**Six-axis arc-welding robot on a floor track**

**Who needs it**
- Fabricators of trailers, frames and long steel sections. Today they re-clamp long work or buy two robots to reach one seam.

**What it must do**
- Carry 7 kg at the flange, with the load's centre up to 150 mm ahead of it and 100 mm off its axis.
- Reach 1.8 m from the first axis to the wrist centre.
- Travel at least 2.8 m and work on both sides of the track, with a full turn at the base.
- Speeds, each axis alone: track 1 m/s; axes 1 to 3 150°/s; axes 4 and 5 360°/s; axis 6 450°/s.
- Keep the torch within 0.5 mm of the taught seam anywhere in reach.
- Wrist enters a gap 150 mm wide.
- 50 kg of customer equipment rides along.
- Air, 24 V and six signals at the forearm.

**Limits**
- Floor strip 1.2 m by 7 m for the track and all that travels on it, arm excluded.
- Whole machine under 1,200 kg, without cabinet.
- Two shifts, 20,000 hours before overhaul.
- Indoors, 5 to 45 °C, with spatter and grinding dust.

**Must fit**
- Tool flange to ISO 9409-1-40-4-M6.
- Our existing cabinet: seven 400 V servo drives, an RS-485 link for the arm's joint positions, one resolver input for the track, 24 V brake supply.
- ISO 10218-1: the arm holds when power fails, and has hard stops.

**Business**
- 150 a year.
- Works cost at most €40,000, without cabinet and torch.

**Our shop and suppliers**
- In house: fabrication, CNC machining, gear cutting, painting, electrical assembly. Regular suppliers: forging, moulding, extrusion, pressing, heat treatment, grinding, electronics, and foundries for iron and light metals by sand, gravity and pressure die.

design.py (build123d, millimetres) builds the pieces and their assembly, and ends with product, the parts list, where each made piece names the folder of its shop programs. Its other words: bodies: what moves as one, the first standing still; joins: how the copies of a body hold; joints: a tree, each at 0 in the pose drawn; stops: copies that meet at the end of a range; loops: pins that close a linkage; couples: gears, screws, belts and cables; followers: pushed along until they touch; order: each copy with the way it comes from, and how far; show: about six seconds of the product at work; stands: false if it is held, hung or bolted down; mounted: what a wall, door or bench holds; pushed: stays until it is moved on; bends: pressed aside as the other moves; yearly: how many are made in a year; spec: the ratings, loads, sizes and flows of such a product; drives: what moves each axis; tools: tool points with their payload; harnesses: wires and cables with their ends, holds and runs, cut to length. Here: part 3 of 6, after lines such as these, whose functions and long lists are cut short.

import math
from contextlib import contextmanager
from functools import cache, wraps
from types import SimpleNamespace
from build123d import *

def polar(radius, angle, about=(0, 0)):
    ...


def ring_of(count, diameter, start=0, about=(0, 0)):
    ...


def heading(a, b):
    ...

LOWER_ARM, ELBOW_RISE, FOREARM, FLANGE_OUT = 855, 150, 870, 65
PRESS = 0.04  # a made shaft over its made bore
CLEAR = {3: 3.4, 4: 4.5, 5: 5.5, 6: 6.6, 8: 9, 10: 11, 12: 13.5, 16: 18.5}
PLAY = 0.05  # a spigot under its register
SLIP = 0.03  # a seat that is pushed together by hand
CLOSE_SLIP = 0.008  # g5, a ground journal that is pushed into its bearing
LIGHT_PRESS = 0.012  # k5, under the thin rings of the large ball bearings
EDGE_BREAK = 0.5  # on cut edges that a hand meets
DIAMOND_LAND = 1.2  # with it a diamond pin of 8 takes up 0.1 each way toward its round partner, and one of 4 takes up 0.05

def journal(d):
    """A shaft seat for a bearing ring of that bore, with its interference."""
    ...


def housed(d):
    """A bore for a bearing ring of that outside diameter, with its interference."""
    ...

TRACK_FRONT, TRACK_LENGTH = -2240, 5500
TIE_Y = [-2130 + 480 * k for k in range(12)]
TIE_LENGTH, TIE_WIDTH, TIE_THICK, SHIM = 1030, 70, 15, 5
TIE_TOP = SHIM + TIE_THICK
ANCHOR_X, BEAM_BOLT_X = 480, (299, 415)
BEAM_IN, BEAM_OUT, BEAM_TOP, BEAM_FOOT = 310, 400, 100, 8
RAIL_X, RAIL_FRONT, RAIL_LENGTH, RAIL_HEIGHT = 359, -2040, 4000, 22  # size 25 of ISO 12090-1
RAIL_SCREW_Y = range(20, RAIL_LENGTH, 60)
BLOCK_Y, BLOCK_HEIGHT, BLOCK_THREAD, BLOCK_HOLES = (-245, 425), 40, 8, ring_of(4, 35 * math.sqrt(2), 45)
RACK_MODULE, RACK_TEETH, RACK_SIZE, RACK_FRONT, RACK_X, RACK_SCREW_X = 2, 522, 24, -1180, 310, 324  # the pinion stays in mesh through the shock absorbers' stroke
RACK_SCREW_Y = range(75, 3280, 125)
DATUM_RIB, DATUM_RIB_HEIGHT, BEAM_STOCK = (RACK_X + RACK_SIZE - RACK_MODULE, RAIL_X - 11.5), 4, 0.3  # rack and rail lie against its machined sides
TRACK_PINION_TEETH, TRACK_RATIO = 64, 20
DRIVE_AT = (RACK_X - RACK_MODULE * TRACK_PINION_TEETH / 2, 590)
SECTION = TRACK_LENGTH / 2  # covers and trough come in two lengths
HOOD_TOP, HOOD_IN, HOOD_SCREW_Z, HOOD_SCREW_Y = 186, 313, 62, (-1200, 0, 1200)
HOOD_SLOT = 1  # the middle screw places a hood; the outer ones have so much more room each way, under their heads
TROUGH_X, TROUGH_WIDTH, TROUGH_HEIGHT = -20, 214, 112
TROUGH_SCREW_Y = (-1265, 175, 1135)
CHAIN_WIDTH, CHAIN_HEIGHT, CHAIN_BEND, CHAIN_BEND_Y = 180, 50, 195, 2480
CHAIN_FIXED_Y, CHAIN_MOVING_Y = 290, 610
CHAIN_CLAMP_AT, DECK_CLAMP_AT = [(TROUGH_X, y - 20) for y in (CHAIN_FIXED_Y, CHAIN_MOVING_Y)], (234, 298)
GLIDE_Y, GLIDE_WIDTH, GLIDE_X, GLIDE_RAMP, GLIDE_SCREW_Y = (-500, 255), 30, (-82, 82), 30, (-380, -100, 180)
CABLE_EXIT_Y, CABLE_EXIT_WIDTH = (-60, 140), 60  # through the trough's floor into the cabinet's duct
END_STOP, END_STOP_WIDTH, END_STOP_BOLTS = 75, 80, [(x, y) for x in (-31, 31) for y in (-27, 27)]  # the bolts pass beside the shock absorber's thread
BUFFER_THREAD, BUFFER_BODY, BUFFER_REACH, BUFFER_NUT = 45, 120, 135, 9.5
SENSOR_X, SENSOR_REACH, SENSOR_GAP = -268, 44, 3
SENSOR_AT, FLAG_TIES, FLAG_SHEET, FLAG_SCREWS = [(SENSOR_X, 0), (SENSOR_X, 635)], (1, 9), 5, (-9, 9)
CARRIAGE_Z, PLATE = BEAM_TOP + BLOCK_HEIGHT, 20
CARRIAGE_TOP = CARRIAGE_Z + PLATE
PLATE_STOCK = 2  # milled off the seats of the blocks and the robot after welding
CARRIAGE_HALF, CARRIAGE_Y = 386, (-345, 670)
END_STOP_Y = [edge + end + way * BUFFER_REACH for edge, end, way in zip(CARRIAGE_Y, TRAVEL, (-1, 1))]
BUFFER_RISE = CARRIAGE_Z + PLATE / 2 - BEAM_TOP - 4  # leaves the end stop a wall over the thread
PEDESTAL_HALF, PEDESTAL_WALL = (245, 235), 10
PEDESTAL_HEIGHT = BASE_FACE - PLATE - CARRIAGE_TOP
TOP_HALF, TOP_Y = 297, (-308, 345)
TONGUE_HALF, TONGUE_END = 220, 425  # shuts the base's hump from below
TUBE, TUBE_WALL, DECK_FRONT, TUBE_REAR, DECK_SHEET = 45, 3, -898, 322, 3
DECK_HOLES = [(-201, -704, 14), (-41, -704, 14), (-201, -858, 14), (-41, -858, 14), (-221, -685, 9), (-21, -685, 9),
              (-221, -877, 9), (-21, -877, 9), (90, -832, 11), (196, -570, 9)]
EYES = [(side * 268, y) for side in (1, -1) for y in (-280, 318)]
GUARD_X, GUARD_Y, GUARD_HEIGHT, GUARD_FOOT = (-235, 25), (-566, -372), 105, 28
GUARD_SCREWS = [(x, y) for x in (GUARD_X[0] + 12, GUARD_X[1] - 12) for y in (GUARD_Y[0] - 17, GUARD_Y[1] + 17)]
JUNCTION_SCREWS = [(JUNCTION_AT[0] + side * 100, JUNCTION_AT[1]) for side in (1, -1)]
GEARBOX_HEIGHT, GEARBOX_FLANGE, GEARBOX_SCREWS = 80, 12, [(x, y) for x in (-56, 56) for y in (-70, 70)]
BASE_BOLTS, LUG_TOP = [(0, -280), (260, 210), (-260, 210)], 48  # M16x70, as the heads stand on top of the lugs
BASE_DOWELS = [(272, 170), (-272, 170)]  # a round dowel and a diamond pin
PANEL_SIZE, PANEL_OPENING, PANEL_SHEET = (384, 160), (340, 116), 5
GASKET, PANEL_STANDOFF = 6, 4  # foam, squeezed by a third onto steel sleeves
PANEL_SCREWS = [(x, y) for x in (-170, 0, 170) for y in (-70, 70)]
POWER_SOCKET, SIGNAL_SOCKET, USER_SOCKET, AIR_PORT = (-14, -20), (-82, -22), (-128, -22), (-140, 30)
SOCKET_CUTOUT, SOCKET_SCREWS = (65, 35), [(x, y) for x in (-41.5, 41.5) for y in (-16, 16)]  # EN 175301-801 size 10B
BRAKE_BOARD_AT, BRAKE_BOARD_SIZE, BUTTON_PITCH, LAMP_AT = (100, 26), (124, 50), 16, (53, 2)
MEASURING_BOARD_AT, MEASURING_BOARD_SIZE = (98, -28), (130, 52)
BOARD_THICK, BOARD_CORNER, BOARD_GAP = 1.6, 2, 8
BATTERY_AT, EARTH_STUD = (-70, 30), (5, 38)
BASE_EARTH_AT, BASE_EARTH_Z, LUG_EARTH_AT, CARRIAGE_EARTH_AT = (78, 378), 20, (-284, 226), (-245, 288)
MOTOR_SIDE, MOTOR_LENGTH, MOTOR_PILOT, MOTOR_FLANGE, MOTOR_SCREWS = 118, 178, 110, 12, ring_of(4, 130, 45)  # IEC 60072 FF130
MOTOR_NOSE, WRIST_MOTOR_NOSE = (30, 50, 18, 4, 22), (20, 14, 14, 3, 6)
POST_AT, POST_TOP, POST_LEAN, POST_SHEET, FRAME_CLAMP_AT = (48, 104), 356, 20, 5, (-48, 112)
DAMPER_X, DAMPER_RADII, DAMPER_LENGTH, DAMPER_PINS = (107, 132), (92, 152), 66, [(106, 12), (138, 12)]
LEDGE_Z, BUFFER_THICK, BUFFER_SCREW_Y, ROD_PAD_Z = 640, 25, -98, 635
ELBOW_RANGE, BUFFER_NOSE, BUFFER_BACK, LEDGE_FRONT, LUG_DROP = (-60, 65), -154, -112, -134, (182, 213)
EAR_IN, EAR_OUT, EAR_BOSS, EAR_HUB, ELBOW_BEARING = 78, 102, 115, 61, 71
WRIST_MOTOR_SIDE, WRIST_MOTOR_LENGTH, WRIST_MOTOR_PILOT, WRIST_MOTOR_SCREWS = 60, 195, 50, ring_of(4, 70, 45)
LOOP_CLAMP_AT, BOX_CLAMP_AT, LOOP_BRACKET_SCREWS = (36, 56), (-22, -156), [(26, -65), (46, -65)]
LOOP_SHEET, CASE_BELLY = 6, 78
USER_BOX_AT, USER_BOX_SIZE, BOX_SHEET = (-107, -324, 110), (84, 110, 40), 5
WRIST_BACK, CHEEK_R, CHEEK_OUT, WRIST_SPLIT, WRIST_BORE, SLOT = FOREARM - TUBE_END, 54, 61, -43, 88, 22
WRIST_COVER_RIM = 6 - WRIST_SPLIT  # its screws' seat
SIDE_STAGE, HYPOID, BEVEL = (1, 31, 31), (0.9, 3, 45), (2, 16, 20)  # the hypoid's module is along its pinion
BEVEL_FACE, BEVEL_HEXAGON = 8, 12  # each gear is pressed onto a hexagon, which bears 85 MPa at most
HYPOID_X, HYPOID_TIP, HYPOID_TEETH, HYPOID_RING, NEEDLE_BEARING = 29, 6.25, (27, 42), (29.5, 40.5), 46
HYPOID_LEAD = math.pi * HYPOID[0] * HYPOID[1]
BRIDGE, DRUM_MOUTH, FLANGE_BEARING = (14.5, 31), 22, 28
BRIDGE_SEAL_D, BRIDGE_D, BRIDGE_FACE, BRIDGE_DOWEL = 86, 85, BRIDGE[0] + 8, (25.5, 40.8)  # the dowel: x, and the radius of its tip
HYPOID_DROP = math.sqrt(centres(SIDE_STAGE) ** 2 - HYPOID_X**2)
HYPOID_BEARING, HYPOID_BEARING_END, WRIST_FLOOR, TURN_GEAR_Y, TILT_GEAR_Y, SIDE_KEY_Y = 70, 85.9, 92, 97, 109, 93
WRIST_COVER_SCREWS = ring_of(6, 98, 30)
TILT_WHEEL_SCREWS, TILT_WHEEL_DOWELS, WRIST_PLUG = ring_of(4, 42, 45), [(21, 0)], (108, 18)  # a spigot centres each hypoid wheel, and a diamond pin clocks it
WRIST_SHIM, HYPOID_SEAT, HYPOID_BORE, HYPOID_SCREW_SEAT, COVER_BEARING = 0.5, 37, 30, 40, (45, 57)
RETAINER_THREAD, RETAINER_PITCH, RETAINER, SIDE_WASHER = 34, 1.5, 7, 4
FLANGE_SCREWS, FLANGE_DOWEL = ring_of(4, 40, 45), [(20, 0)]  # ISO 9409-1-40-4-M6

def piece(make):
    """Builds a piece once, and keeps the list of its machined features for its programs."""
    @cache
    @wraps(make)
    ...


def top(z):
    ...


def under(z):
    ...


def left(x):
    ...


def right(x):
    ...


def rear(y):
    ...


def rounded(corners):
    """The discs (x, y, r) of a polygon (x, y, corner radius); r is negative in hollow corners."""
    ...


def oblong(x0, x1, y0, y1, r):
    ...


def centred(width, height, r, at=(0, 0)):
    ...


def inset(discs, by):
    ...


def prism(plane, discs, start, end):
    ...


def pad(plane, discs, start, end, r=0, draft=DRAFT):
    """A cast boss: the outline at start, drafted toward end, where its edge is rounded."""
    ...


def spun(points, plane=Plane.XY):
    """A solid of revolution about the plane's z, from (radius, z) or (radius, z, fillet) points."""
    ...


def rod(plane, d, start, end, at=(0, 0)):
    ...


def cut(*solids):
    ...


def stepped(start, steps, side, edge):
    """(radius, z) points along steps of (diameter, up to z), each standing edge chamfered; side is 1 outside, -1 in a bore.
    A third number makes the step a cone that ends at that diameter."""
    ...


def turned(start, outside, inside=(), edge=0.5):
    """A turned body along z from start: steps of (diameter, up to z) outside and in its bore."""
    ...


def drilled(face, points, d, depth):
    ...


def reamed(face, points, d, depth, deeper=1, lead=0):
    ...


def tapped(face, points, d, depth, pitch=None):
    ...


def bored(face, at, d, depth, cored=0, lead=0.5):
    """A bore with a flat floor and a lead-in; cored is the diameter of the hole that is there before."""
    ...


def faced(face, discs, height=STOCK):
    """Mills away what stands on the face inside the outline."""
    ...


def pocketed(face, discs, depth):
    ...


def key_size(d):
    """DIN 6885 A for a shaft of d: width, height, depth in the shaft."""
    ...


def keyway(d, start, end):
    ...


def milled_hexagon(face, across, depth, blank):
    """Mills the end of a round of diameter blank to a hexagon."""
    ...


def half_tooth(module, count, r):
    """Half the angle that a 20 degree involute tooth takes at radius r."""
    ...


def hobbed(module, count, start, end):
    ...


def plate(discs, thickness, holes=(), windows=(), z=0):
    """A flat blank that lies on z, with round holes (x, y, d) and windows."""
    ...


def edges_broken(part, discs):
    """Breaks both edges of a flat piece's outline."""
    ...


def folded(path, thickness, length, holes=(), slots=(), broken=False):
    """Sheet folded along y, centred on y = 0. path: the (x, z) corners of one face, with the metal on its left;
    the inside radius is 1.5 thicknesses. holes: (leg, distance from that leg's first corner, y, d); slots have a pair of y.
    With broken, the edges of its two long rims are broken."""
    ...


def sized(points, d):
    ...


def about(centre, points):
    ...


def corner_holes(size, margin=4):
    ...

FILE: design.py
@piece
def make_tilt_housing():
    """A drum about axis 5 (z); the flange shaft crosses it along x, flange toward -x."""
    with BuildPart() as drum:
        turned(0.5 - COVER_BEARING[1], [(journal(25), -COVER_BEARING[0]), (HYPOID_BORE, WRIST_SHIM - HYPOID_SEAT), (52, -22), (72, -15), (86, 15), (72, DRUM_MOUTH)],
               [(0, -22.5), (44, -15), (53, BRIDGE[0] - 1), (61, BRIDGE[0]), (65 - LIGHT_PRESS, DRUM_MOUTH)])
        tapped(under(WRIST_SHIM - HYPOID_SEAT), TILT_WHEEL_SCREWS, 4, 7)
        reamed(under(WRIST_SHIM - HYPOID_SEAT), TILT_WHEEL_DOWELS, 4, 6.5)
        for face, side in ((right, -1), (left, 1)):
            bored(face(side * 43), (0, 0), housed(24), 43 - FLANGE_BEARING, lead=0)
            bored(face(side * FLANGE_BEARING), (0, 0), 22, 5, lead=0)
        drilled(rear(43), [(0, -7)], 3, 1)  # index mark of axis 5
    return drum.part


@piece
def make_bearing_bridge():
    """Stands in the wrist's left cheek. The drum runs on its spigot and the cross shaft in its bore, so each has two bearings of its own."""
    with BuildPart() as bridge:
        turned(BRIDGE[0], [(50 - CLOSE_SLIP, BRIDGE[0] + 7), (54, BRIDGE_FACE), (BRIDGE_D + 2 * PRESS, BRIDGE[1] - 2.5), (BRIDGE_D - PLAY, BRIDGE[1])],
               [(44, BRIDGE[1] - 11), (38, BRIDGE[1] - 9), (housed(42), BRIDGE[1])], 0.3)
        pocketed(top(BRIDGE[1]), [(0, -r, 2.1) for r in (BRIDGE_DOWEL[1], 45)], 9)  # for the dowel
        tapped(top(BRIDGE[1]), ring_of(2, 73, 45), 4, 10)  # for a puller
        pocketed(top(BRIDGE[1]), [(x, -HYPOID_DROP, 9) for x in (33, 48)], 9)  # for the hypoid pinion
    return bridge.part


@piece
def make_cross_shaft():
    with BuildPart() as shaft:
        turned(14, [(14, BRIDGE[1] - 9), (journal(25), BRIDGE[1]), (29, BRIDGE[1] + 1), (52, HYPOID_SEAT - WRIST_SHIM), (HYPOID_BORE, 43), (19, 48), (journal(15), 57)], edge=0.3)
        milled_hexagon(under(14), BEVEL_HEXAGON + PRESS / 2, 8, 14)
        tapped(top(HYPOID_SEAT - WRIST_SHIM), TILT_WHEEL_SCREWS, 4, 7.5)
        reamed(top(HYPOID_SEAT - WRIST_SHIM), TILT_WHEEL_DOWELS, 4, 6.5)
    return shaft.part


@piece
def make_flange_shaft():
    heel = -FLANGE_BEARING - 6.5
    with BuildPart() as shaft:
        turned(heel, [(10 - SLIP, -22), (14, FLANGE_BEARING), (journal(15), FLANGE_BEARING + 7), (18, FLANGE_OUT - 8), (50, FLANGE_OUT)], [(0, FLANGE_OUT - 4), (25, FLANGE_OUT)], 0.4)
        milled_hexagon(under(-22), BEVEL_HEXAGON + PRESS / 2, 12, 14)
        tapped(top(FLANGE_OUT), FLANGE_SCREWS, 6, 10)
        reamed(top(FLANGE_OUT), FLANGE_DOWEL, 6, 8.5)
        tapped(under(heel), [(0, 0)], 4, 10)
    return shaft.part


@piece
def make_bevel_spacer():  # its length is chosen to set the bevel gears' play
    with BuildPart() as spacer:
        turned(-FLANGE_BEARING, [(18, -23)], [(15.2, -23)], 0.2)
    return spacer.part


@piece
def make_wrist_cover():
    with BuildPart() as cover:
        turned(-WRIST_SPLIT - 2, [(WRIST_BORE - PLAY, -WRIST_SPLIT), (2 * CHEEK_R - 1, WRIST_COVER_RIM), (89, CHEEK_OUT, 66)],
               [(84, 43), (54, COVER_BEARING[0]), (housed(42), COVER_BEARING[1] + WRIST_SHIM), (35, COVER_BEARING[1] + 1.5), (0, CHEEK_OUT)])
        drilled(top(WRIST_COVER_RIM), WRIST_COVER_SCREWS, CLEAR[4], 6.5)
    return cover.part


@piece
def make_wrist_cap():
    with BuildPart() as cap:
        turned(CHEEK_OUT - 3.2, [(28 + 1.5 * PRESS, CHEEK_OUT), (46, CHEEK_OUT + 2)])
    return cap.part


@piece
def make_bearing_retainer():
    with BuildPart() as retainer:
        turned(0, [(RETAINER_THREAD, RETAINER)], [(26, RETAINER)], 0.8)
        pocketed(top(RETAINER), [(side * 18, 0, 2.5) for side in (1, -1)], 2)  # for a peg spanner
    return retainer.part


@piece
def make_mesh_shim():
    with BuildPart() as shim:
        plate([(0, 0, 26)], WRIST_SHIM, [(0, 0, HYPOID_BORE + 0.5)] + sized(TILT_WHEEL_SCREWS + TILT_WHEEL_DOWELS, CLEAR[4]))
    return shim.part


# The mount ends in a slit collet for the torch's shank
TORCH_CLAMP, TORCH_SHANK, COLLET_D, TORCH_SLIT, TORCH_BOLT_X = oblong(-13, 20, -22, 22, 4), 14, 18, 3, 14


@piece
def make_torch_mount():
    with BuildPart() as mount:
        turned(-3, [(25 - PLAY, 0), (52, 6), (29, 36), (COLLET_D - SLIP, 62)], [(0, 22), (TORCH_SHANK, 62)])
        drilled(under(0), FLANGE_SCREWS, CLEAR[6], 6.5)
        reamed(under(0), FLANGE_DOWEL, 6, 6.5)
        pocketed(left(COLLET_D / 2), [(0, z, TORCH_SLIT / 2) for z in (38, 64)], 3)
    return mount.part


@piece
def make_torch_clamp():
    with BuildPart() as clamp:
        add(prism(Plane.XY, TORCH_CLAMP, 0, 24))
        bored(top(24), (0, 0), COLLET_D, 24.5)
        drilled(rear(22), [(TORCH_BOLT_X, 12)], CLEAR[6], 45)
        pocketed(left(20), [(0, z, TORCH_SLIT / 2) for z in (-2, 26)], 12)
    return clamp.part


# ======== Sheet metal and rubber on the arm
BRAKE_BOARD_HOLES, MEASURING_BOARD_HOLES = corner_holes(BRAKE_BOARD_SIZE), corner_holes(MEASURING_BOARD_SIZE)
BOARD_POSTS = about(BRAKE_BOARD_AT, BRAKE_BOARD_HOLES) + about(MEASURING_BOARD_AT, MEASURING_BOARD_HOLES)
BUTTONS = [((k - 2.5) * BUTTON_PITCH, 16) for k in range(6)]
BATTERY_SCREWS = about(BATTERY_AT, [(-25, 0), (25, 0)])
BOOT_SCREWS = [(x, 12) for x in (-54, 54)]


@piece
def make_rear_panel():
    with BuildPart() as panel:
        plate(centred(*PANEL_SIZE, 10), PANEL_SHEET, sized(PANEL_SCREWS, CLEAR[6]) + sized(BATTERY_SCREWS, CLEAR[5])
              + sized(about(BRAKE_BOARD_AT, BUTTONS), 10) + sized(about(BRAKE_BOARD_AT, [LAMP_AT]), 5.3), [centred(*SOCKET_CUTOUT, 3, POWER_SOCKET)])
        for points, d, pitch in ((about(POWER_SOCKET, SOCKET_SCREWS), 4, 0.7), ([SIGNAL_SOCKET, USER_SOCKET], 20, 1.5), ([AIR_PORT], 16, 1.5), ([EARTH_STUD], 5, 0.8), (BOARD_POSTS, 3, 0.5)):
            tapped(top(PANEL_SHEET), points, d, PANEL_SHEET + 2 * pitch, pitch)
    return panel.part


@piece
def make_panel_gasket():
    with BuildPart() as gasket:
        plate(centred(*PANEL_SIZE, 10), GASKET, sized(PANEL_SCREWS, 8), [centred(*PANEL_OPENING, 12)])
    return gasket.part


def bare_board(size):
    with BuildPart() as board:
        plate(centred(*size, BOARD_CORNER), BOARD_THICK, sized(corner_holes(size), 3.2))
    return board.part


@piece
def make_brake_board():
    return bare_board(BRAKE_BOARD_SIZE)


@piece
def make_measuring_board():
    return bare_board(MEASURING_BOARD_SIZE)


BOOT_OUTLINE = centred(136, 68, 10)
BOOT_FLANGE, BOOT_SLEEVE = 2.4, 2  # the plate's screws squeeze the boot's flange by a sixth, onto steel sleeves


@piece
def make_boot_plate():
    with BuildPart() as boot_plate:
        plate(BOOT_OUTLINE, 3, sized(BOOT_SCREWS, CLEAR[6]) + [(0, 0, 52)])
    return boot_plate.part


@piece
def make_boot_flap():
    """Hangs from the boot plate's front edge, over the end of the stop pin's pivot."""
    half = [(43, 3, 1), (43, -30, 5), (34, -48, 5), (34, -90, 4)]
    with BuildPart() as flap:
        plate(rounded(half + [(-x, z, r) for x, z, r in half[::-1]]), 2)
    return flap.part


POST_PATH = [(*polar(145, 90 + POST_LEAN, (-28, 0)),), (-28, 0), (16, 0)]
POST_CLAMP_ALONG = 30


@piece
def make_cable_post():
    with BuildPart() as post:
        folded(POST_PATH, POST_SHEET, 46, [(0, along, 0, CLEAR[6]) for along in (POST_CLAMP_ALONG, 60, 82)] + [(1, 28, y, CLEAR[6]) for y in (-14, 14)])
    return post.part


@piece
def make_loop_bracket():
    with BuildPart() as bracket:
        plate([(*BOX_CLAMP_AT, 9), (*LOOP_BRACKET_SCREWS[1], 9), (*LOOP_CLAMP_AT, 11), (-24, -55, -40)], LOOP_SHEET,
              sized(LOOP_BRACKET_SCREWS, CLEAR[5]) + sized([LOOP_CLAMP_AT, BOX_CLAMP_AT], CLEAR[6]))
    return bracket.part


USER_BOX_SCREW_X = (-104, -132)


@piece
def make_box_bracket():
    with BuildPart() as bracket:
        folded([(-144, USER_BOX_AT[1]), (-EAR_IN, USER_BOX_AT[1]), (-EAR_IN, -250)], BOX_SHEET, 26,
               [(0, x + 144, 0, CLEAR[5]) for x in USER_BOX_SCREW_X] + [(1, y - USER_BOX_AT[1], 0, CLEAR[6]) for y in (-282, -262)])
    return bracket.part


@piece
def make_arm_buffer():
    half = [(38, BUFFER_NOSE, 6), (52, -136, 10), (84, -124, 12), (84, -84, 3.5), (76.2, -84, 3.5), (76.2, BUFFER_BACK, 8)]
    with BuildPart() as buffer:
        plate(rounded(half + [(-x, y, r) for x, y, r in half[::-1]]), BUFFER_THICK)
        for face in (left(84), right(-84)):
            drilled(face, [(BUFFER_SCREW_Y, 13)], 8, 9)
    return buffer.part


@piece
def make_arm_damper():
    """It stands on its abutment, and is pushed onto two pins; the arm's cheek keeps it there."""
    thick = DAMPER_X[1] - DAMPER_X[0]
    with BuildPart() as damper:
        plate(oblong(*DAMPER_RADII, 0, DAMPER_LENGTH, 3), thick, z=-thick / 2)
        drilled(top(thick / 2), DAMPER_PINS, 7.7, thick + 1)
    return damper.part


@piece
def make_rod_pad():
    with BuildPart() as rod_pad:
        plate(centred(26, 60, 5), 6, [(0, -18, 7.7)])  # 4 % under its sleeve
    return rod_pad.part


# ======== Carriage
@piece
def make_carriage_plate():
    blocks = [p for x in (-RAIL_X, RAIL_X) for y in BLOCK_Y for p in about((x, y), BLOCK_HOLES)]
    thick = PLATE + PLATE_STOCK
    with BuildPart() as carriage:
        # with the pinion in the rack, the gearbox is shifted to set the backlash, and screwed down from above
        plate(oblong(-CARRIAGE_HALF, CARRIAGE_HALF, *CARRIAGE_Y, 8), thick, [(0, 0, 300), (*DRIVE_AT, 82)], z=-PLATE_STOCK)
        for x in (-RAIL_X, RAIL_X):
            for y in BLOCK_Y:
                pocketed(under(-PLATE_STOCK), centred(72, 96, 8, (x, y)), PLATE_STOCK)
        drilled(top(PLATE), blocks, CLEAR[6], PLATE + 1)
        tapped(top(PLATE), about(DRIVE_AT, GEARBOX_SCREWS), 8, thick + 2.5)
        tapped(top(PLATE), CHAIN_SCREWS[2:] + CHAIN_CLAMP_AT[1:], 6, thick + 2)
        tapped(top(PLATE), SENSOR_AT, 18, thick + 2, 1)
    return carriage.part

CHAIN_SCREWS = [(TROUGH_X + side * (CHAIN_WIDTH / 2 - 8), y - 20) for y in (CHAIN_FIXED_Y, CHAIN_MOVING_Y) for side in (1, -1)]


def pedestal_wall(length):
    with BuildPart() as wall:
        plate(centred(length, PEDESTAL_HEIGHT, 1), PEDESTAL_WALL)
    return wall.part


@piece
def make_pedestal_side():
    return pedestal_wall(2 * PEDESTAL_HALF[1])


@piece
def make_pedestal_end():
    return pedestal_wall(2 * (PEDESTAL_HALF[0] - PEDESTAL_WALL))


@piece
def make_top_plate():
    half = [(TOP_HALF, TOP_Y[0], 6), (TOP_HALF, TOP_Y[1], 6), (TONGUE_HALF, TOP_Y[1], 6), (TONGUE_HALF, TONGUE_END, 6)]
    rim, blank = rounded(half + [(-x, y, r) for x, y, r in half[::-1]]), top(PLATE + PLATE_STOCK)
    with BuildPart() as top_plate:
        plate(rim, PLATE + PLATE_STOCK)
        faced(top(PLATE), oblong(-TOP_HALF - 10, TOP_HALF + 10, TOP_Y[0] - 10, TONGUE_END + 10, 10), PLATE_STOCK)
        edges_broken(top_plate, rim)
        reamed(blank, BASE_DOWELS, 12, PLATE + PLATE_STOCK + 1)
        tapped(blank, [DECK_CLAMP_AT, CARRIAGE_EARTH_AT], 6, PLATE + PLATE_STOCK + 2)
        tapped(blank, BASE_BOLTS + EYES, 16, PLATE + PLATE_STOCK + 4)
    return top_plate.part


def square_tube(length):
    with BuildPart() as tube:
        with BuildSketch():
            RectangleRounded(TUBE, TUBE, 2 * TUBE_WALL)
            RectangleRounded(TUBE - 2 * TUBE_WALL, TUBE - 2 * TUBE_WALL, TUBE_WALL, mode=Mode.SUBTRACT)
        extrude(amount=length)
    return tube.part


@piece
def make_deck_tube():
    return square_tube(TUBE_REAR - DECK_FRONT)


@piece
def make_cross_tube():
    return square_tube(2 * PEDESTAL_HALF[0])


@piece
def make_deck():
    half = PEDESTAL_HALF[0] + TUBE - 10
    rim = oblong(-half, half, DECK_FRONT + 10, TOP_Y[0] - 6, 3)
    with BuildPart() as deck:
        plate(rim, DECK_SHEET, DECK_HOLES + sized(GUARD_SCREWS + JUNCTION_SCREWS, CLEAR[6]))
        edges_broken(deck, rim)
    return deck.part


@piece
def make_deck_guard():
    """x runs along the track."""
    (y0, y1), width = GUARD_Y, GUARD_X[1] - GUARD_X[0]
    with BuildPart() as guard:
        folded([(y0 - GUARD_FOOT, 0), (y0, 0), (y0, GUARD_HEIGHT), (y1, GUARD_HEIGHT), (y1, 0), (y1 + GUARD_FOOT, 0)], 2, width,
               [(leg, along, side * (width / 2 - 12), CLEAR[6]) for leg, along in ((0, GUARD_FOOT - 17), (4, 17)) for side in (1, -1)])
    return guard.part


@piece
def make_track_pinion():
    with BuildPart() as pinion:
        turned(0, [(RACK_MODULE * (TRACK_PINION_TEETH + 2), 22), (56, 34)], [(32, 34)])
        keyway(32, 0, 34)
        hobbed(RACK_MODULE, TRACK_PINION_TEETH, 0, 22)
    return pinion.part


# ======== Track
def beam_section(side):
    """Outline and voids of the beam as extruded, with stock on its top and three T-slots toward the track's middle."""
    slots = [(BEAM_IN + x, z + dz) for z in (80, 61, 42) for x, dz in ((0, 4), (4, 4), (4, 7), (10, 7), (10, -7), (4, -7), (4, -4), (0, -4))]
    foot, high = TIE_TOP + BEAM_FOOT, BEAM_TOP + BEAM_STOCK
    near, far, crest = DATUM_RIB[0] - BEAM_STOCK, DATUM_RIB[1] + BEAM_STOCK, BEAM_TOP + DATUM_RIB_HEIGHT
    relief = [(1.5, high), (1.5, BEAM_TOP - 0.2), (0, BEAM_TOP - 0.2), (0, crest)]
    crown = [(BEAM_OUT, high), *[(far + x, z) for x, z in relief], *[(near - x, z) for x, z in relief[::-1]], (BEAM_IN, high)]
    outer = [(BEAM_IN - 22, TIE_TOP), (BEAM_OUT + 27, TIE_TOP), (BEAM_OUT + 27, foot), (BEAM_OUT, foot), *crown, *slots, (BEAM_IN, foot), (BEAM_IN - 22, foot)]
    # The die breaks the corners that a hand meets, by so much more as is ground off the seats
    reached = [(x, z) for x, z in outer if z == crest or not BEAM_IN < x < BEAM_OUT and (x, z) not in ((BEAM_IN, foot), (BEAM_OUT, foot))]
    outer = [p for a, b, c in zip(outer[-1:] + outer, outer, outer[1:] + outer[:1])
             for p in ([polar(EDGE_BREAK + BEAM_STOCK, heading(b, to), b) for to in (a, c)] if b in reached else [b])]
    voids = [[(x0, 27), (x1, 27), (x1, z1), (x0, z1)] for x0, x1, z1 in ((326, 356, 80), (362, 391, 80))]
    return [[(side * x, z) for x, z in loop] for loop in (outer, *voids)]


SECTION_Y = [TRACK_FRONT + SECTION / 2, TRACK_FRONT + 1.5 * SECTION]


def beam(side):
    outer, *voids = [Wire.make_polygon(loop) for loop in beam_section(side)]
    with BuildPart() as profile:
        extrude(Plane.XZ.offset(-TRACK_FRONT) * Face(outer, voids), TRACK_LENGTH, (0, 1, 0))
        crest, ends = top(BEAM_TOP + DATUM_RIB_HEIGHT), (TRACK_FRONT - 10, TRACK_FRONT + TRACK_LENGTH + 10)
        for x0, x1 in ((BEAM_IN - 3, DATUM_RIB[0]), (DATUM_RIB[1], BEAM_OUT + 3)):
            pocketed(crest, oblong(*sorted((side * x0, side * x1)), *ends, 8), DATUM_RIB_HEIGHT)
        drilled(top(TIE_TOP + BEAM_FOOT), [(side * x, y) for x in BEAM_BOLT_X for y in TIE_Y], CLEAR[10], BEAM_FOOT + 1)
        tapped(top(BEAM_TOP), [(side * RAIL_X, RAIL_FRONT + y) for y in RAIL_SCREW_Y] + [(RACK_SCREW_X, RACK_FRONT + y) for y in RACK_SCREW_Y if side > 0], 6, 15)
        tapped(crest, [p for y in END_STOP_Y for p in about((side * RAIL_X, y), END_STOP_BOLTS)], 10, 17.5 + DATUM_RIB_HEIGHT)
        tapped((Plane.YZ.offset(side * BEAM_OUT), side), [(middle + y, HOOD_SCREW_Z) for middle in SECTION_Y for y in HOOD_SCREW_Y], 6, 11.5)
    return profile.part


@piece
def make_rack_beam():
    return beam(1)


@piece
def make_plain_beam():
    return beam(-1)


@piece
def make_tie():
    with BuildPart() as tie:
        Box(TIE_LENGTH, TIE_WIDTH, TIE_THICK, align=(Align.CENTER, Align.CENTER, Align.MIN))
        drilled(top(TIE_THICK), [(x, 0) for x in (-ANCHOR_X, ANCHOR_X)], CLEAR[12], TIE_THICK + 1)
        tapped(top(TIE_THICK), [(side * x, 0) for side in (1, -1) for x in BEAM_BOLT_X], 10, TIE_THICK + 3)
        tapped(top(TIE_THICK), [(x, 0) for x in (TROUGH_X, *(SENSOR_X + x for x in FLAG_SCREWS), *(x for x, _ in CHAIN_SCREWS[:2]))], 6, TIE_THICK + 2)
    return tie.part


@piece
def make_shim():
    with BuildPart() as shim:
        plate(centred(90, 96, 3), SHIM, [(0, 0, 18)])
    return shim.part


@piece
def make_rail_hood():
    with BuildPart() as hood:
        folded([(BEAM_OUT + 2, 46), (BEAM_OUT + 2, HOOD_TOP), (HOOD_IN, HOOD_TOP)], 2, SECTION - 1, [(0, HOOD_SCREW_Z - 46, HOOD_SCREW_Y[1], CLEAR[6])],
               [(0, HOOD_SCREW_Z - 46, [y - HOOD_SLOT, y + HOOD_SLOT], CLEAR[6]) for y in HOOD_SCREW_Y[::2]], broken=True)
    return hood.part


@piece
def make_trough():
    half = TROUGH_WIDTH / 2
    with BuildPart() as trough:
        folded([(-half, TROUGH_HEIGHT), (-half, 0), (half, 0), (half, TROUGH_HEIGHT)], 2, SECTION - 1,
               [(1, half, y, CLEAR[6]) for y in TROUGH_SCREW_Y] + [(1, half + x - TROUGH_X, y - SECTION_Y[0], CLEAR[6]) for x, y in CHAIN_SCREWS[:2]]
               + [(1, half + x, y - SECTION_Y[0], CLEAR[6]) for x in GLIDE_X for y in GLIDE_SCREW_Y], [(1, half, [y - SECTION_Y[0] for y in CABLE_EXIT_Y], CABLE_EXIT_WIDTH)], broken=True)
    return trough.part


@piece
def make_glide_bar():
    ramp = CHAIN_HEIGHT / math.tan(math.radians(GLIDE_RAMP))
    with BuildPart() as bar:
        with BuildSketch(Plane.YZ):
            Polygon((GLIDE_Y[0], 0), (GLIDE_Y[1], 0), (GLIDE_Y[1], CHAIN_HEIGHT), (GLIDE_Y[0] + ramp, CHAIN_HEIGHT), align=None)
        extrude(amount=GLIDE_WIDTH / 2, both=True)
        tapped(under(0), [(0, y) for y in GLIDE_SCREW_Y], 6, 21)
    return bar.part


@piece
def make_end_stop():
    with BuildPart() as stop:
        Box(END_STOP_WIDTH, END_STOP, END_STOP, align=(Align.CENTER, Align.CENTER, Align.MIN))
        for side in (1, -1):  # it straddles the datum rib of either beam
            pocketed(under(0), oblong(*sorted((side * (RAIL_X - DATUM_RIB[1] - 0.5), side * (RAIL_X - DATUM_RIB[0] + 0.5))), -50, 50, 6.5), DATUM_RIB_HEIGHT + 0.5)
        drilled(top(END_STOP), END_STOP_BOLTS, CLEAR[10], END_STOP + 1)
        tapped(rear(END_STOP / 2), [(0, BUFFER_RISE)], BUFFER_THREAD, END_STOP + 3, 1.5)
    return stop.part


@piece
def make_switch_flag():
    high = CARRIAGE_TOP - SENSOR_REACH - SENSOR_GAP - FLAG_SHEET - TIE_TOP
    with BuildPart() as flag:
        folded([(-138, high), (-28, high), (-28, 0), (14, 0)], FLAG_SHEET, 36, [(2, 28, y, CLEAR[6]) for y in FLAG_SCREWS])
    return flag.part


# ======== Bought parts
def hexagon(across, start, end):
    return Solid.extrude(Face(Wire.make_polygon([(*p, start) for p in ring_of(6, across / math.cos(math.pi / 6))])), (0, 0, end - start))


def shank(d, length):
    return [(0, -length), (d / 2 - 0.5, -length), (d / 2, 0.5 - length), (d / 2, 0)]


@cache
def make_cap_screw(d, length):
    head, key = {4: (7, 3), 5: (8.5, 4), 6: (10, 5), 8: (13, 6), 10: (16, 8), 12: (18, 10), 16: (24, 14)}[d]
    with BuildPart() as screw:
        add(spun(shank(d, length) + [(head / 2, 0), (head / 2, 0.9 * d), (head / 2 - 0.09 * d, d), (0, d)]))
        cut(hexagon(key, 0.45 * d, d))
    return screw.part


@cache
def make_button_screw(d, length):
    head, key = {3: (5.7, 2), 4: (7.6, 2.5), 5: (9.5, 3), 6: (10.5, 4), 8: (14, 5), 10: (17.5, 6)}[d]
    with BuildPart() as screw:
        add(spun(shank(d, length) + [(head / 2, 0), (head / 2, 0.08 * d), (0.43 * head, 0.28 * d), (0.24 * head, 0.55 * d), (0, 0.55 * d)]))
        cut(hexagon(key, 0.2 * d, d))
    return screw.part


@cache
def make_hex_bolt(d, length):
    across, height = {6: (10, 4), 10: (16, 6.4)}[d]
    with BuildPart() as bolt:
        add([spun(shank(d, length) + [(0, 0)]), hexagon(across, 0, height)])
    return bolt.part


@cache
def make_set_screw(d, length):
    with BuildPart() as screw:
        add(spun(shank(d, length) + [(0, 0)]))
        cut(hexagon(d / 2, -d / 2, 0))
    return screw.part


@cache
def make_nut(d, collar=0):
    """A lock nut has a collar with a nylon insert."""
    across, height = {6: (10, 5.2), 12: (18, 10.8)}[d]
    with BuildPart() as nut:
        add([hexagon(across, 0, height), rod(Plane.XY, 0.9 * across, 0, height + collar)])
        cut(rod(Plane.XY, d, 0, height + collar))
    return nut.part


@cache
def make_o_ring(bore, cord):
    with BuildPart() as ring:
        Torus((bore + cord) / 2, cord / 2)
    return ring.part


@cache
def make_ring(bore, outside, height):
    with BuildPart() as ring:
        add(spun([(bore / 2, 0), (outside / 2, 0), (outside / 2, height), (bore / 2, height)]))
    return ring.part


@cache
def make_dowel(d, length):
    with BuildPart() as dowel:
        add(spun([(0, 0), *stepped(0, [(d, length)], 1, d / 10), (0, length)]))
    return dowel.part


@cache
def make_diamond_pin(d, shank_length, head):
    """The round shank, p6 for its press fit, lies under z = 0. The head bears on two lands at +y and -y, and is relieved along x."""
    half = [(DIAMOND_LAND / 2, -d / 2), (0.35 * d, 0), (DIAMOND_LAND / 2, d / 2)]
    with BuildPart() as pin:
        add(spun([(0, -shank_length), *stepped(-shank_length, [(d + PRESS / 2, 0), (d - SLIP, head)], 1, d / 10), (0, head)]))
        with BuildSketch():
            Circle(d)
            Polygon(*half, *[(-x, -y) for x, y in half], align=None, mode=Mode.SUBTRACT)
        extrude(amount=head, mode=Mode.SUBTRACT)
    return pin.part


def key_body(d, middle, length):
    width, height, sunk = key_size(d)
    return prism(Plane.YZ, [(0, middle + way * (length - width) / 2, width / 2) for way in (-1, 1)], d / 2 - sunk, d / 2 - sunk + height)


@cache
def make_key(d, length):
    with BuildPart() as key:
        add(key_body(d, 0, length))
    return key.part


@cache
def make_oil_plug(d):
    with BuildPart() as plug:
        add(spun(shank(d, 0.75 * d) + [(0.7 * d, 0), (0.7 * d, 2.5), (0.7 * d - 0.5, 3), (0, 3)]))
        cut(hexagon(d / 2, 3 - d / 2.5, 3))
    return plug.part


@cache
def make_breather():  # its baffle, valve and filter are left out
    with BuildPart() as breather:
        add([spun(shank(16, 10) + [(10.5, 0), (10.5, 2), (6, 2), (6, 13), (9, 13), (9, 19, 2), (0, 19)]), hexagon(17, 2, 8)])
        cut(rod(Plane.XY, 6, -10, 14), rod(Plane.YZ, 3, -7, 7, (0, 11)))
    return breather.part


BALLS, TAPERED, CYLINDRICAL = range(3)


@cache
def make_inner_ring(bore, outside, width, kind=BALLS):  # the rolling elements are one ring
    """A bearing's inner ring with its balls or rollers; the large ends of tapered rollers are at z = 0."""
    r, deep = bore / 2, (outside - bore) / 2
    rollers = [(r + share * deep, z) for share, z in {BALLS: [(0.6, 0.5), (0.82, width / 2), (0.6, width - 0.5)], TAPERED: [(0.8, 1), (0.55, width - 1)], CYLINDRICAL: [(0.8, 2.5), (0.8, width - 2.5)]}[kind]]
    with BuildPart() as ring:
        add(spun([(r, 0.4), (r + 0.4, 0), (r + 0.3 * deep, 0), (r + 0.3 * deep, rollers[0][1]), *rollers, (r + 0.3 * deep, rollers[-1][1]), (r + 0.3 * deep, width), (r + 0.4, width), (r, width - 0.4)]))
    return ring.part


@cache
def make_outer_ring(bore, outside, width, kind=BALLS):
    r, deep, rib = bore / 2 + 0.03, (outside - bore) / 2, 2.47
    race = {BALLS: [(0.71, width), (0.71, 0.75 * width - 0.25), (0.82, width / 2), (0.71, 0.25 * width + 0.25), (0.71, 0)], TAPERED: [(0.55, width), (0.55, width - 1), (0.8, 1), (0.8, 0)],
            CYLINDRICAL: [(0.65, width), (0.65, width - rib), (0.8, width - rib), (0.8, rib), (0.65, rib), (0.65, 0)]}[kind]
    with BuildPart() as ring:
        add(spun(stepped(0, [(outside, width)], 1, 0.3) + [(r + share * deep, z) for share, z in race]))
    return ring.part


NJ_RACE, NJ_RIB, NJ_OUTER_RIB, NJ_RIB_WIDTH = 19.3, 21.9, 27.7, 2.5  # NJ202


@cache
def make_ribbed_ring(bore, width):
    """The inner ring of an NJ bearing; its one rib is at z = 0, and a lead-in for the rollers at the other end."""
    with BuildPart() as ring:
        add(spun([(NJ_RIB / 2, 0), (NJ_RIB / 2, NJ_RIB_WIDTH), (NJ_RACE / 2, NJ_RIB_WIDTH), (NJ_RACE / 2, width - 1.5), (NJ_RACE / 2 - 0.5, width), *stepped(0, [(bore, width)], -1, 0.4)[::-1]]))
    return ring.part


@cache
def make_roller_ring(outside, width):  # the rollers are one ring
    """The outer ring of an NJ bearing, which keeps the rollers."""
    rollers = NJ_RIB_WIDTH + SLIP
    with BuildPart() as ring:
        add(spun(stepped(0, [(outside, width)], 1, 0.3) + stepped(0, [(NJ_OUTER_RIB, rollers), (NJ_RACE + 2 * SLIP, width - rollers), (NJ_OUTER_RIB, width)], -1, 0.3)[::-1]))
    return ring.part


@cache
def make_wave_washer():
    """Drawn 0.2 higher than it sits."""
    wave = [(x, 0.45 - 0.45 * math.cos(math.pi * x / 6.5)) for x in range(-13, 14)]
    with BuildPart() as washer:
        with BuildSketch(Plane.XZ):
            Polygon(*wave, *[(x, z + 0.3) for x, z in wave[::-1]], align=None)
        extrude(amount=13, both=True)
        add(spun([(10.5, -1), (12.75, -1), (12.75, 2), (10.5, 2)]), mode=Mode.INTERSECT)
    return washer.part


@cache
def make_lip_seal(bore, outside, width):
    """Its open side is at z = width."""
    r, big, deep = bore / 2, outside / 2, (outside - bore) / 2
    with BuildPart() as seal:
        add(spun([(r + 0.15 * deep, 0), (big, 0), (big, width), (big - 0.25 * deep, width), (big - 0.25 * deep, 0.3 * width), (r + 0.4 * deep, 0.3 * width),
                  (r + 0.35 * deep, 0.9 * width), (r, 0.8 * width), (r, 0.65 * width)]))
    return seal.part


@cache
def make_end_cap(d, width):
    with BuildPart() as cap:
        add(spun([(d / 2 - 2, 0), (d / 2, 0), (d / 2, width), (0, width), (0, width - 2), (d / 2 - 2, width - 2)]))
    return cap.part


def octagon(across, corner):
    h, c = across / 2, corner * math.sqrt(2) - across / 2
    return rounded([(x, y, across / 14) for x, y in ((h, -c), (h, c), (c, h), (-c, h), (-h, c), (-h, -c), (-c, -h), (c, -h))])


# Servo motors, z from the flange toward the back: flange, length, pilot, and the sizes of the nose
SERVO = {"main": (MOTOR_SIDE, MOTOR_LENGTH, MOTOR_PILOT, *MOTOR_NOSE), "wrist": (WRIST_MOTOR_SIDE, WRIST_MOTOR_LENGTH, WRIST_MOTOR_PILOT, *WRIST_MOTOR_NOSE),
         "track": (124, 215, MOTOR_PILOT, 24, 40, 0, 0, 0)}
SERVO_SOCKETS = {"main": [(74, 24, 134), (74, -24, 134)], "wrist": [(41, 13, 155), (41, -13, 155)], "track": [(92, 24, 85), (92, -24, 85)]}  # power, resolver


def servo_inside(kind):
    """Rotor, brake and resolver as (diameter, from, to)."""
    side, length = SERVO[kind][:2]
    return [(round(side * d), round(length * a), round(length * b)) for d, a, b in ((0.5, 0.12, 0.56), (0.72, 0.62, 0.78), (0.5, 0.83, 0.93))]


# The arm's motors have a connection box that comes off, so that a straight driver reaches the screws of their flange
SERVO_BOX = {"main": rounded([(-58, 24, 30), (-58, -24, 30), (-24, -58, 30), (52, -58, 30), (93, -40, 16), (93, 40, 16), (52, 58, 30), (-24, 58, 30)]),
             "wrist": oblong(-31, 52, -31, 31, 11), "track": oblong(50, 122, -50, 50, 7)}
SERVO_BOX_SCREWS, SERVO_BOX_GRIP = {"main": ring_of(4, 98, 45), "wrist": ring_of(2, 47, 90)}, 22


def box_seat(kind):
    return SERVO_SOCKETS[kind][0][2] + 10


def resolver_cup(kind, play=0):
    return rod(Plane.XY, round(0.6 * SERVO[kind][0]) + play, box_seat(kind), servo_inside(kind)[2][2] + 3 + play)


def connection_box(kind):
    (side, length), box, seat = SERVO[kind][:2], SERVO_BOX[kind], box_seat(kind)
    add(prism(Plane.XY, box, seat, length - 12))
    add(prism(Plane.XY, inset(box, 1), seat, length - 8))
    add(pad(Plane.XY, box, length - 11, length - 4, 3, 4))
    add(pad(Plane.XY, [(0, 0, side * (0.46 if kind == "track" else 0.25))], length - 13, length, 2, 12))
    add([rod(Plane.XY, 12 if kind == "wrist" else 17, z, seat, (x, y)) for x, y, z in SERVO_SOCKETS[kind]])


@cache
def make_servo(kind):
    side, length, pilot, shaft = SERVO[kind][:4]
    screws, thread = (WRIST_MOTOR_SCREWS, 5) if kind == "wrist" else (MOTOR_SCREWS, 8)
    body, back = octagon(0.94 * side, math.hypot(*screws[0]) - thread), length - 12 if kind == "track" else box_seat(kind)
    with BuildPart() as motor:
        add(prism(Plane.XY, centred(side, side, side / 8), 0, 1.5 * thread))
        add(rod(Plane.XY, pilot, -3.5, 0))
        add(prism(Plane.XY, body, 0, 0.59 * length))
        add(prism(Plane.XY, inset(body, 1), 0, back))
        add(prism(Plane.XY, body, 0.6 * length, back))
        if kind == "track":
            connection_box(kind)
        else:
            add(resolver_cup(kind))
            cut(*[rod(Plane.XY, 4, back - 10, back, at) for at in SERVO_BOX_SCREWS[kind]])
        cut(*[rod(Plane.XY, CLEAR[thread], 0, 1.5 * thread, at) for at in screws])
        cut(rod(Plane.XY, shaft + 0.06, -4, servo_inside(kind)[2][2] + 1))
        cut(*[rod(Plane.XY, d + (k == 0), a - 0.1 * (k == 0), b + 0.1 * (k == 0)) for k, (d, a, b) in enumerate(servo_inside(kind))])
    return motor.part


@cache
def make_servo_box(kind):
    seat, length = box_seat(kind), SERVO[kind][1]
    with BuildPart() as box:
        connection_box(kind)
        if kind == "main":
            add([rod(Plane.XY, 7, length - 5, length - 2, (x, side * y)) for x, y in ((80, 31), (14, 49)) for side in (1, -1)])
        cut(resolver_cup(kind, 0.2))
        for at in SERVO_BOX_SCREWS[kind]:
            cut(rod(Plane.XY, CLEAR[4], seat, length, at), rod(Plane.XY, 8, seat + SERVO_BOX_GRIP, length, at))
    return box.part


@cache
def make_rotor(kind):
    shaft, nose, bore, pin, pin_at = SERVO[kind][3:]
    with BuildPart() as rotor:
        add([rod(Plane.XY, shaft, -nose, servo_inside(kind)[2][2]), rod(Plane.XY, *servo_inside(kind)[0])])
        if bore:
            cut(rod(Plane.XY, bore, -nose, 2 * bore - nose), rod(Plane.YZ, pin, -shaft, shaft, (0, -pin_at)))
        else:
            add(key_body(shaft, -24, 28))
    return rotor.part


@cache
def make_servo_ring(kind, which):
    """A servo's brake (1) or resolver (2)."""
    d, start, end = servo_inside(kind)[which]
    with BuildPart() as ring:
        add(rod(Plane.XY, d, start, end))
        cut(rod(Plane.XY, SERVO[kind][3] + 0.4, start, end))
    return ring.part


@cache
def make_gearbox_case():  # planets and ring gear are left out
    with BuildPart() as case:
        add([prism(Plane.XY, centred(120, 120, 10), 0, GEARBOX_HEIGHT - 24), prism(Plane.XY, centred(124, 124, 15), GEARBOX_HEIGHT - 24, GEARBOX_HEIGHT), rod(Plane.XY, 80, -12, 0)])
        add(prism(Plane.XY, centred(130, 158, 8), 0, GEARBOX_FLANGE))
        cut(spun([(0, -13), (20.03, -13), (20.03, 11.9), (46, 11.9), (46, 36), (22, 36), (22, GEARBOX_HEIGHT - 4), (55, GEARBOX_HEIGHT - 4), (55, GEARBOX_HEIGHT), (0, GEARBOX_HEIGHT)]))
        cut(*[rod(Plane.XY, 8, GEARBOX_HEIGHT - 18, GEARBOX_HEIGHT, at) for at in MOTOR_SCREWS], *[rod(Plane.XY, CLEAR[8], 0, GEARBOX_FLANGE, at) for at in GEARBOX_SCREWS])
    return case.part


@cache
def make_gearbox_carrier():
    with BuildPart() as carrier:
        add([spun([(0, -57), (16, -57), (16, -24), (20, -24), (20, 12), (44, 12), (44, 35), (0, 35)]), key_body(32, -41, 28)])
        cut(rod(Plane.XY, 10, -57, -35))
    return carrier.part


@cache
def make_gearbox_sun():
    with BuildPart() as sun:
        add(spun([(0, 35.5), (21.97, 35.5), (21.97, 72), (12, 72), (12, 40), (0, 40)]))
        keyway(24, 40, 72)
    return sun.part


def half_thread(r):
    """Half the thickness of a hypoid pinion's tooth at radius r, along its axis."""
    return math.pi * HYPOID[0] / 4 + (HYPOID_TIP - HYPOID[0] - r) * math.tan(math.radians(20))


def hypoid_gap(radius, rise):
    """The angles between which the pinion sweeps a gap in its wheel, at that radius of the wheel and that height over the pinion's axis."""
    angles = []
    for k in range(-20, 21):
        aside = math.sqrt(HYPOID_TIP**2 - rise**2) * k / 20
        along = math.sqrt(radius**2 - (HYPOID_DROP + aside) ** 2)
        fed = along - HYPOID_LEAD * math.atan2(aside, rise) / math.tau
        angles += [math.degrees(math.atan2(along, HYPOID_DROP + aside) - (fed + side * (half_thread(math.hypot(aside, rise)) + SLIP)) / (HYPOID[0] * HYPOID[2] / 2)) for side in (1, -1)]
    return min(angles), max(angles)


@cache
def make_hypoid_wheel(hand):
    """Its pinion lies along +x, at y = hand x HYPOID_DROP."""
    pitch, root = 360 / HYPOID[2], HYPOID_TIP + 0.2
    radii = (HYPOID_RING[0], sum(HYPOID_RING) / 2, HYPOID_RING[1] - 0.2)

    def section(rise):
        gaps = [hypoid_gap(r, min(rise, HYPOID_TIP - 0.3)) for r in radii]
        flanks = [[(*polar(r, hand * (90 - gap[k] - turn)), HYPOID_X + rise) for r, gap in zip(radii, gaps)] for k, turn in ((1, 0), (0, pitch))]
        return Wire([Edge.make_three_point_arc(*flanks[0]), Edge.make_line(flanks[0][2], flanks[1][2]), Edge.make_three_point_arc(*flanks[1][::-1]), Edge.make_line(flanks[1][0], flanks[0][0])])

    tooth = Solid.make_loft([section(rise) for rise in (HYPOID_TIP - 1.9 * HYPOID[0], HYPOID_TIP - 0.45, root)], True)
    with BuildPart() as wheel:
        add(spun([(HYPOID_BORE / 2, HYPOID_SEAT), (28.5, HYPOID_SEAT), (28.5, HYPOID_X + root), (HYPOID_RING[1], HYPOID_X + root), (HYPOID_RING[1], 42), (HYPOID_BORE / 2, 42)]))
        add([Rot(0, 0, k * pitch) * tooth for k in range(HYPOID[2])])
        cut(*[rod(Plane.XY, CLEAR[4], 36, 43, at) for at in TILT_WHEEL_SCREWS], *[rod(Plane.XY, 4, 36, 43, at) for at in TILT_WHEEL_DOWELS])
        cut(*[rod(Plane.XY, 8, HYPOID_SCREW_SEAT, 43, at) for at in TILT_WHEEL_SCREWS])
    return wheel.part


@cache
def make_hypoid_pinion(end, hand, toward):
    """Its teeth wind against the wheel's hand; toward is the angle at which the wheel lies."""
    (start, stop), root, pitch = HYPOID_TEETH, HYPOID_TIP - 2.2 * HYPOID[0], 360 / HYPOID[1]
    twist, edges = -hand * 360 / HYPOID_LEAD, []
    for k in range(HYPOID[1]):
        middle = toward + twist * start + k * pitch
        rising, falling, after = [[polar(r, turn + side * abs(twist) * half_thread(r)) for r in (root, (root + HYPOID_TIP) / 2, HYPOID_TIP)] for turn, side in ((middle, -1), (middle, 1), (middle + pitch, -1))]
        edges += [Edge.make_three_point_arc(*arc) for arc in (rising, (rising[2], polar(HYPOID_TIP, middle), falling[2]), falling[::-1], (falling[0], polar(root, middle + pitch / 2), after[0]))]
    with BuildPart() as pinion:
        add(Solid.extrude_linear_with_rotation(Pos(0, 0, start) * Face(Wire(edges)), (0, 0, start), (0, 0, stop - start), twist * (stop - start)))
        add(spun([(0, stop), (6.35, stop), (6.35, 44.5), (7.5, 45.5), (7.5, HYPOID_BEARING), (6, HYPOID_BEARING), (6, end - 0.5), (0, end - 0.5)]))
        cut(rod(Plane.XY, 5, end - 12, end), key_body(12, SIDE_KEY_Y, 10))
    return pinion.part


def bevel_gear(count, mate, first_gap, start, hub):
    """Straight teeth with their apex at the origin, and a hexagon hole. hub: (radius, z) from the back of the teeth to the axis."""
    module, cone = BEVEL[0], math.atan2(count, mate)
    slant, virtual = module * math.hypot(count, mate) / 2, count / math.cos(cone)
    along, toe = Vector(math.sin(cone), 0, math.cos(cone)), 1 - BEVEL_FACE / slant

    def heel(rise):
        return along * slant + Vector(math.cos(cone), 0, -math.sin(cone)) * rise * module

    def gap(share):
        flanks = [[heel(rise).rotate(Axis.Z, side * (180 / count - half_tooth(module, virtual, module * (virtual / 2 + rise)) / math.cos(cone))) for rise in (-1.2, -0.6, -0.2, 0.2, 0.7, 1.3)] for side in (1, -1)]
        return Wire.make_polygon([p * (share * slant / p.dot(along)) for p in flanks[0] + flanks[1][::-1]])

    rim = [(p.X, p.Z) for p in (heel(-1.5) * toe, heel(0.9) * toe, heel(1), heel(-1.5))]
    add(spun([(0, start), (8, start), *rim, *hub]))
    cut(*[Rot(0, 0, 360 * (k + first_gap) / count) * Solid.make_loft([gap(0.62), gap(1.1)], True) for k in range(count)])
    cut(hexagon(BEVEL_HEXAGON, start, 22))


@cache
def make_bevel_pinion():
    with BuildPart() as gear:
        bevel_gear(BEVEL[1], BEVEL[2], 0, 14, [(13.2, 22), (0, 22)])
    return gear.part


@cache
def make_bevel_wheel():
    with BuildPart() as gear:
        bevel_gear(BEVEL[2], BEVEL[1], 0.5, 10, [(10, 20), (10, 23), (7.5, 23), (7.5, FLANGE_BEARING + 7), (0, FLANGE_BEARING + 7)])
        cut(rod(Plane.XY, 10, 22, FLANGE_BEARING + 7))
    return gear.part


def rail_section(play=0):
    half = [(11.5, 0), (11.5, 6), (8, 9), (8, 13), (11.5, 16), (11.5, 20), (9.5, RAIL_HEIGHT)]
    half = [(x + play, z + play * (z == RAIL_HEIGHT)) for x, z in half]
    return Plane.XZ * Face(Wire.make_polygon(half + [(-x, z) for x, z in half[::-1]]))


@cache
def make_rail():
    with BuildPart() as rail:
        extrude(rail_section(), RAIL_LENGTH, (0, 1, 0))
        cut(*[spun([(0, 0), (3.5, 0), (3.5, 13), (5.5, 13), (5.5, RAIL_HEIGHT), (0, RAIL_HEIGHT)], Plane((0, y, 0))) for y in RAIL_SCREW_Y])
    return rail.part


@cache
def make_block():
    with BuildPart() as block:
        add([prism(Plane.XZ, oblong(-24, 24, 5.5, BLOCK_HEIGHT, 1), -29, 29), prism(Plane.XZ, oblong(-23, 23, 6, BLOCK_HEIGHT - 1, 3), -42, 42)])
        extrude(rail_section(0.03), 43, (0, 1, 0), both=True, mode=Mode.SUBTRACT)
        cut(*[rod(Plane.XY, 6, BLOCK_HEIGHT - BLOCK_THREAD, BLOCK_HEIGHT, at) for at in BLOCK_HOLES])
    return block.part


@cache
def make_rack():
    """The pitch line runs along y at x = 0, and the teeth point to -x."""
    pitch, lean = RACK_MODULE * math.pi, RACK_MODULE * math.tan(math.radians(20))
    crest, root = pitch / 4 - lean - 0.03, pitch / 4 + 1.25 * lean - 0.03
    flank = [(x * RACK_MODULE, k * pitch + y) for k in range(RACK_TEETH) for x, y in ((1.25, pitch / 2 - root), (-1, pitch / 2 - crest), (-1, pitch / 2 + crest), (1.25, pitch / 2 + root))]
    back = RACK_SIZE - RACK_MODULE
    with BuildPart() as rack:
        extrude(Face(Wire.make_polygon([(back, flank[0][1]), *flank, (back, flank[-1][1])])), RACK_SIZE, (0, 0, 1))
        cut(*[spun([(0, 0), (3.5, 0), (3.5, 17), (5.5, 17), (5.5, RACK_SIZE), (0, RACK_SIZE)], Plane((RACK_SCREW_X - RACK_X, y, 0))) for y in RACK_SCREW_Y])
    return rack.part


def chain_line(moving):
    """The centre line in y and z of the energy chain's lower run, or of its bend and upper run."""
    low, high = TIE_TOP + 2 + CHAIN_HEIGHT / 2, CARRIAGE_TOP + CHAIN_HEIGHT / 2
    if not moving:
        return Edge.make_line((CHAIN_FIXED_Y, low), (CHAIN_BEND_Y, low))
    centre = (CHAIN_BEND_Y, low + CHAIN_BEND)
    crest = polar(CHAIN_BEND, 116, centre)
    return Wire([Edge.make_three_point_arc((CHAIN_BEND_Y, low), polar(CHAIN_BEND, 0, centre), crest),
                 Edge.make_spline([crest, (1850, 215), (1300, high - 3), (CHAIN_MOVING_Y + 130, high)], [polar(1, 206), (-1, 0)]), Edge.make_line((CHAIN_MOVING_Y + 130, high), (CHAIN_MOVING_Y, high))])


@cache
def make_chain(moving):
    line, half = chain_line(moving), CHAIN_WIDTH / 2
    links = round(line.length / 67)
    pins = [line @ (k / links) for k in range(links + 1)]
    normals = [(line % (k / links)).rotate(Axis.Z, 90) for k in range(links + 1)]
    screws, z = (CHAIN_SCREWS[2:], CARRIAGE_TOP) if moving else (CHAIN_SCREWS[:2], TIE_TOP + 2)

    def band(inner, outer, x0, x1):
        points = [p + n * inner for p, n in zip(pins, normals)] + [p + n * outer for p, n in zip(pins, normals)][::-1]
        return Solid.extrude(Plane.YZ.offset(x0) * Face(Wire.make_polygon(points)), (x1 - x0, 0, 0))

    with BuildPart() as chain:
        add([band(-CHAIN_HEIGHT / 2, CHAIN_HEIGHT / 2, *x) for x in ((-half, 16 - half), (half - 16, half))] + [band(*n, 16 - half, half - 16) for n in ((-21, -18), (18, 21))])
        add([prism(Plane.YZ, [(*tuple(a + (b - a) * t)[:2], 9) for t in (0.25, 0.75)], side * (half - 1), side * (half + 2)) for a, b in zip(pins, pins[1:]) for side in (1, -1)])
        for x, y in screws:
            add(prism(Plane.XY, oblong(x - TROUGH_X - 7, x - TROUGH_X + 7, y - 12, y + 25, 2), z, z + 5))
            cut(rod(Plane.XY, CLEAR[6], z, z + 5, (x - TROUGH_X, y)))
    return chain.part


@cache
def make_anchor():
    """What stands above the floor; the sleeve that grips the concrete is left out."""
    with BuildPart() as anchor:
        add(spun([(0, 0), (6, 0), (6, 59), (5, 60), (0, 60)]))
    return anchor.part


@cache
def make_end_buffer():  # body and rod are one solid, at full length
    steps = [(BUFFER_THREAD, BUFFER_BODY / 2), (13, BUFFER_REACH - 14), (35, BUFFER_REACH)]
    with BuildPart() as buffer:
        add(spun([(0, -BUFFER_BODY / 2), *stepped(-BUFFER_BODY / 2, steps, 1, 1), (0, BUFFER_REACH)]))
    return buffer.part


@cache
def make_limit_switch():
    with BuildPart() as switch:
        add([spun(shank(18, SENSOR_REACH) + [(9, 14), (6, 14), (6, 24), (0, 24)]), hexagon(24, 0, 4)])
    return switch.part
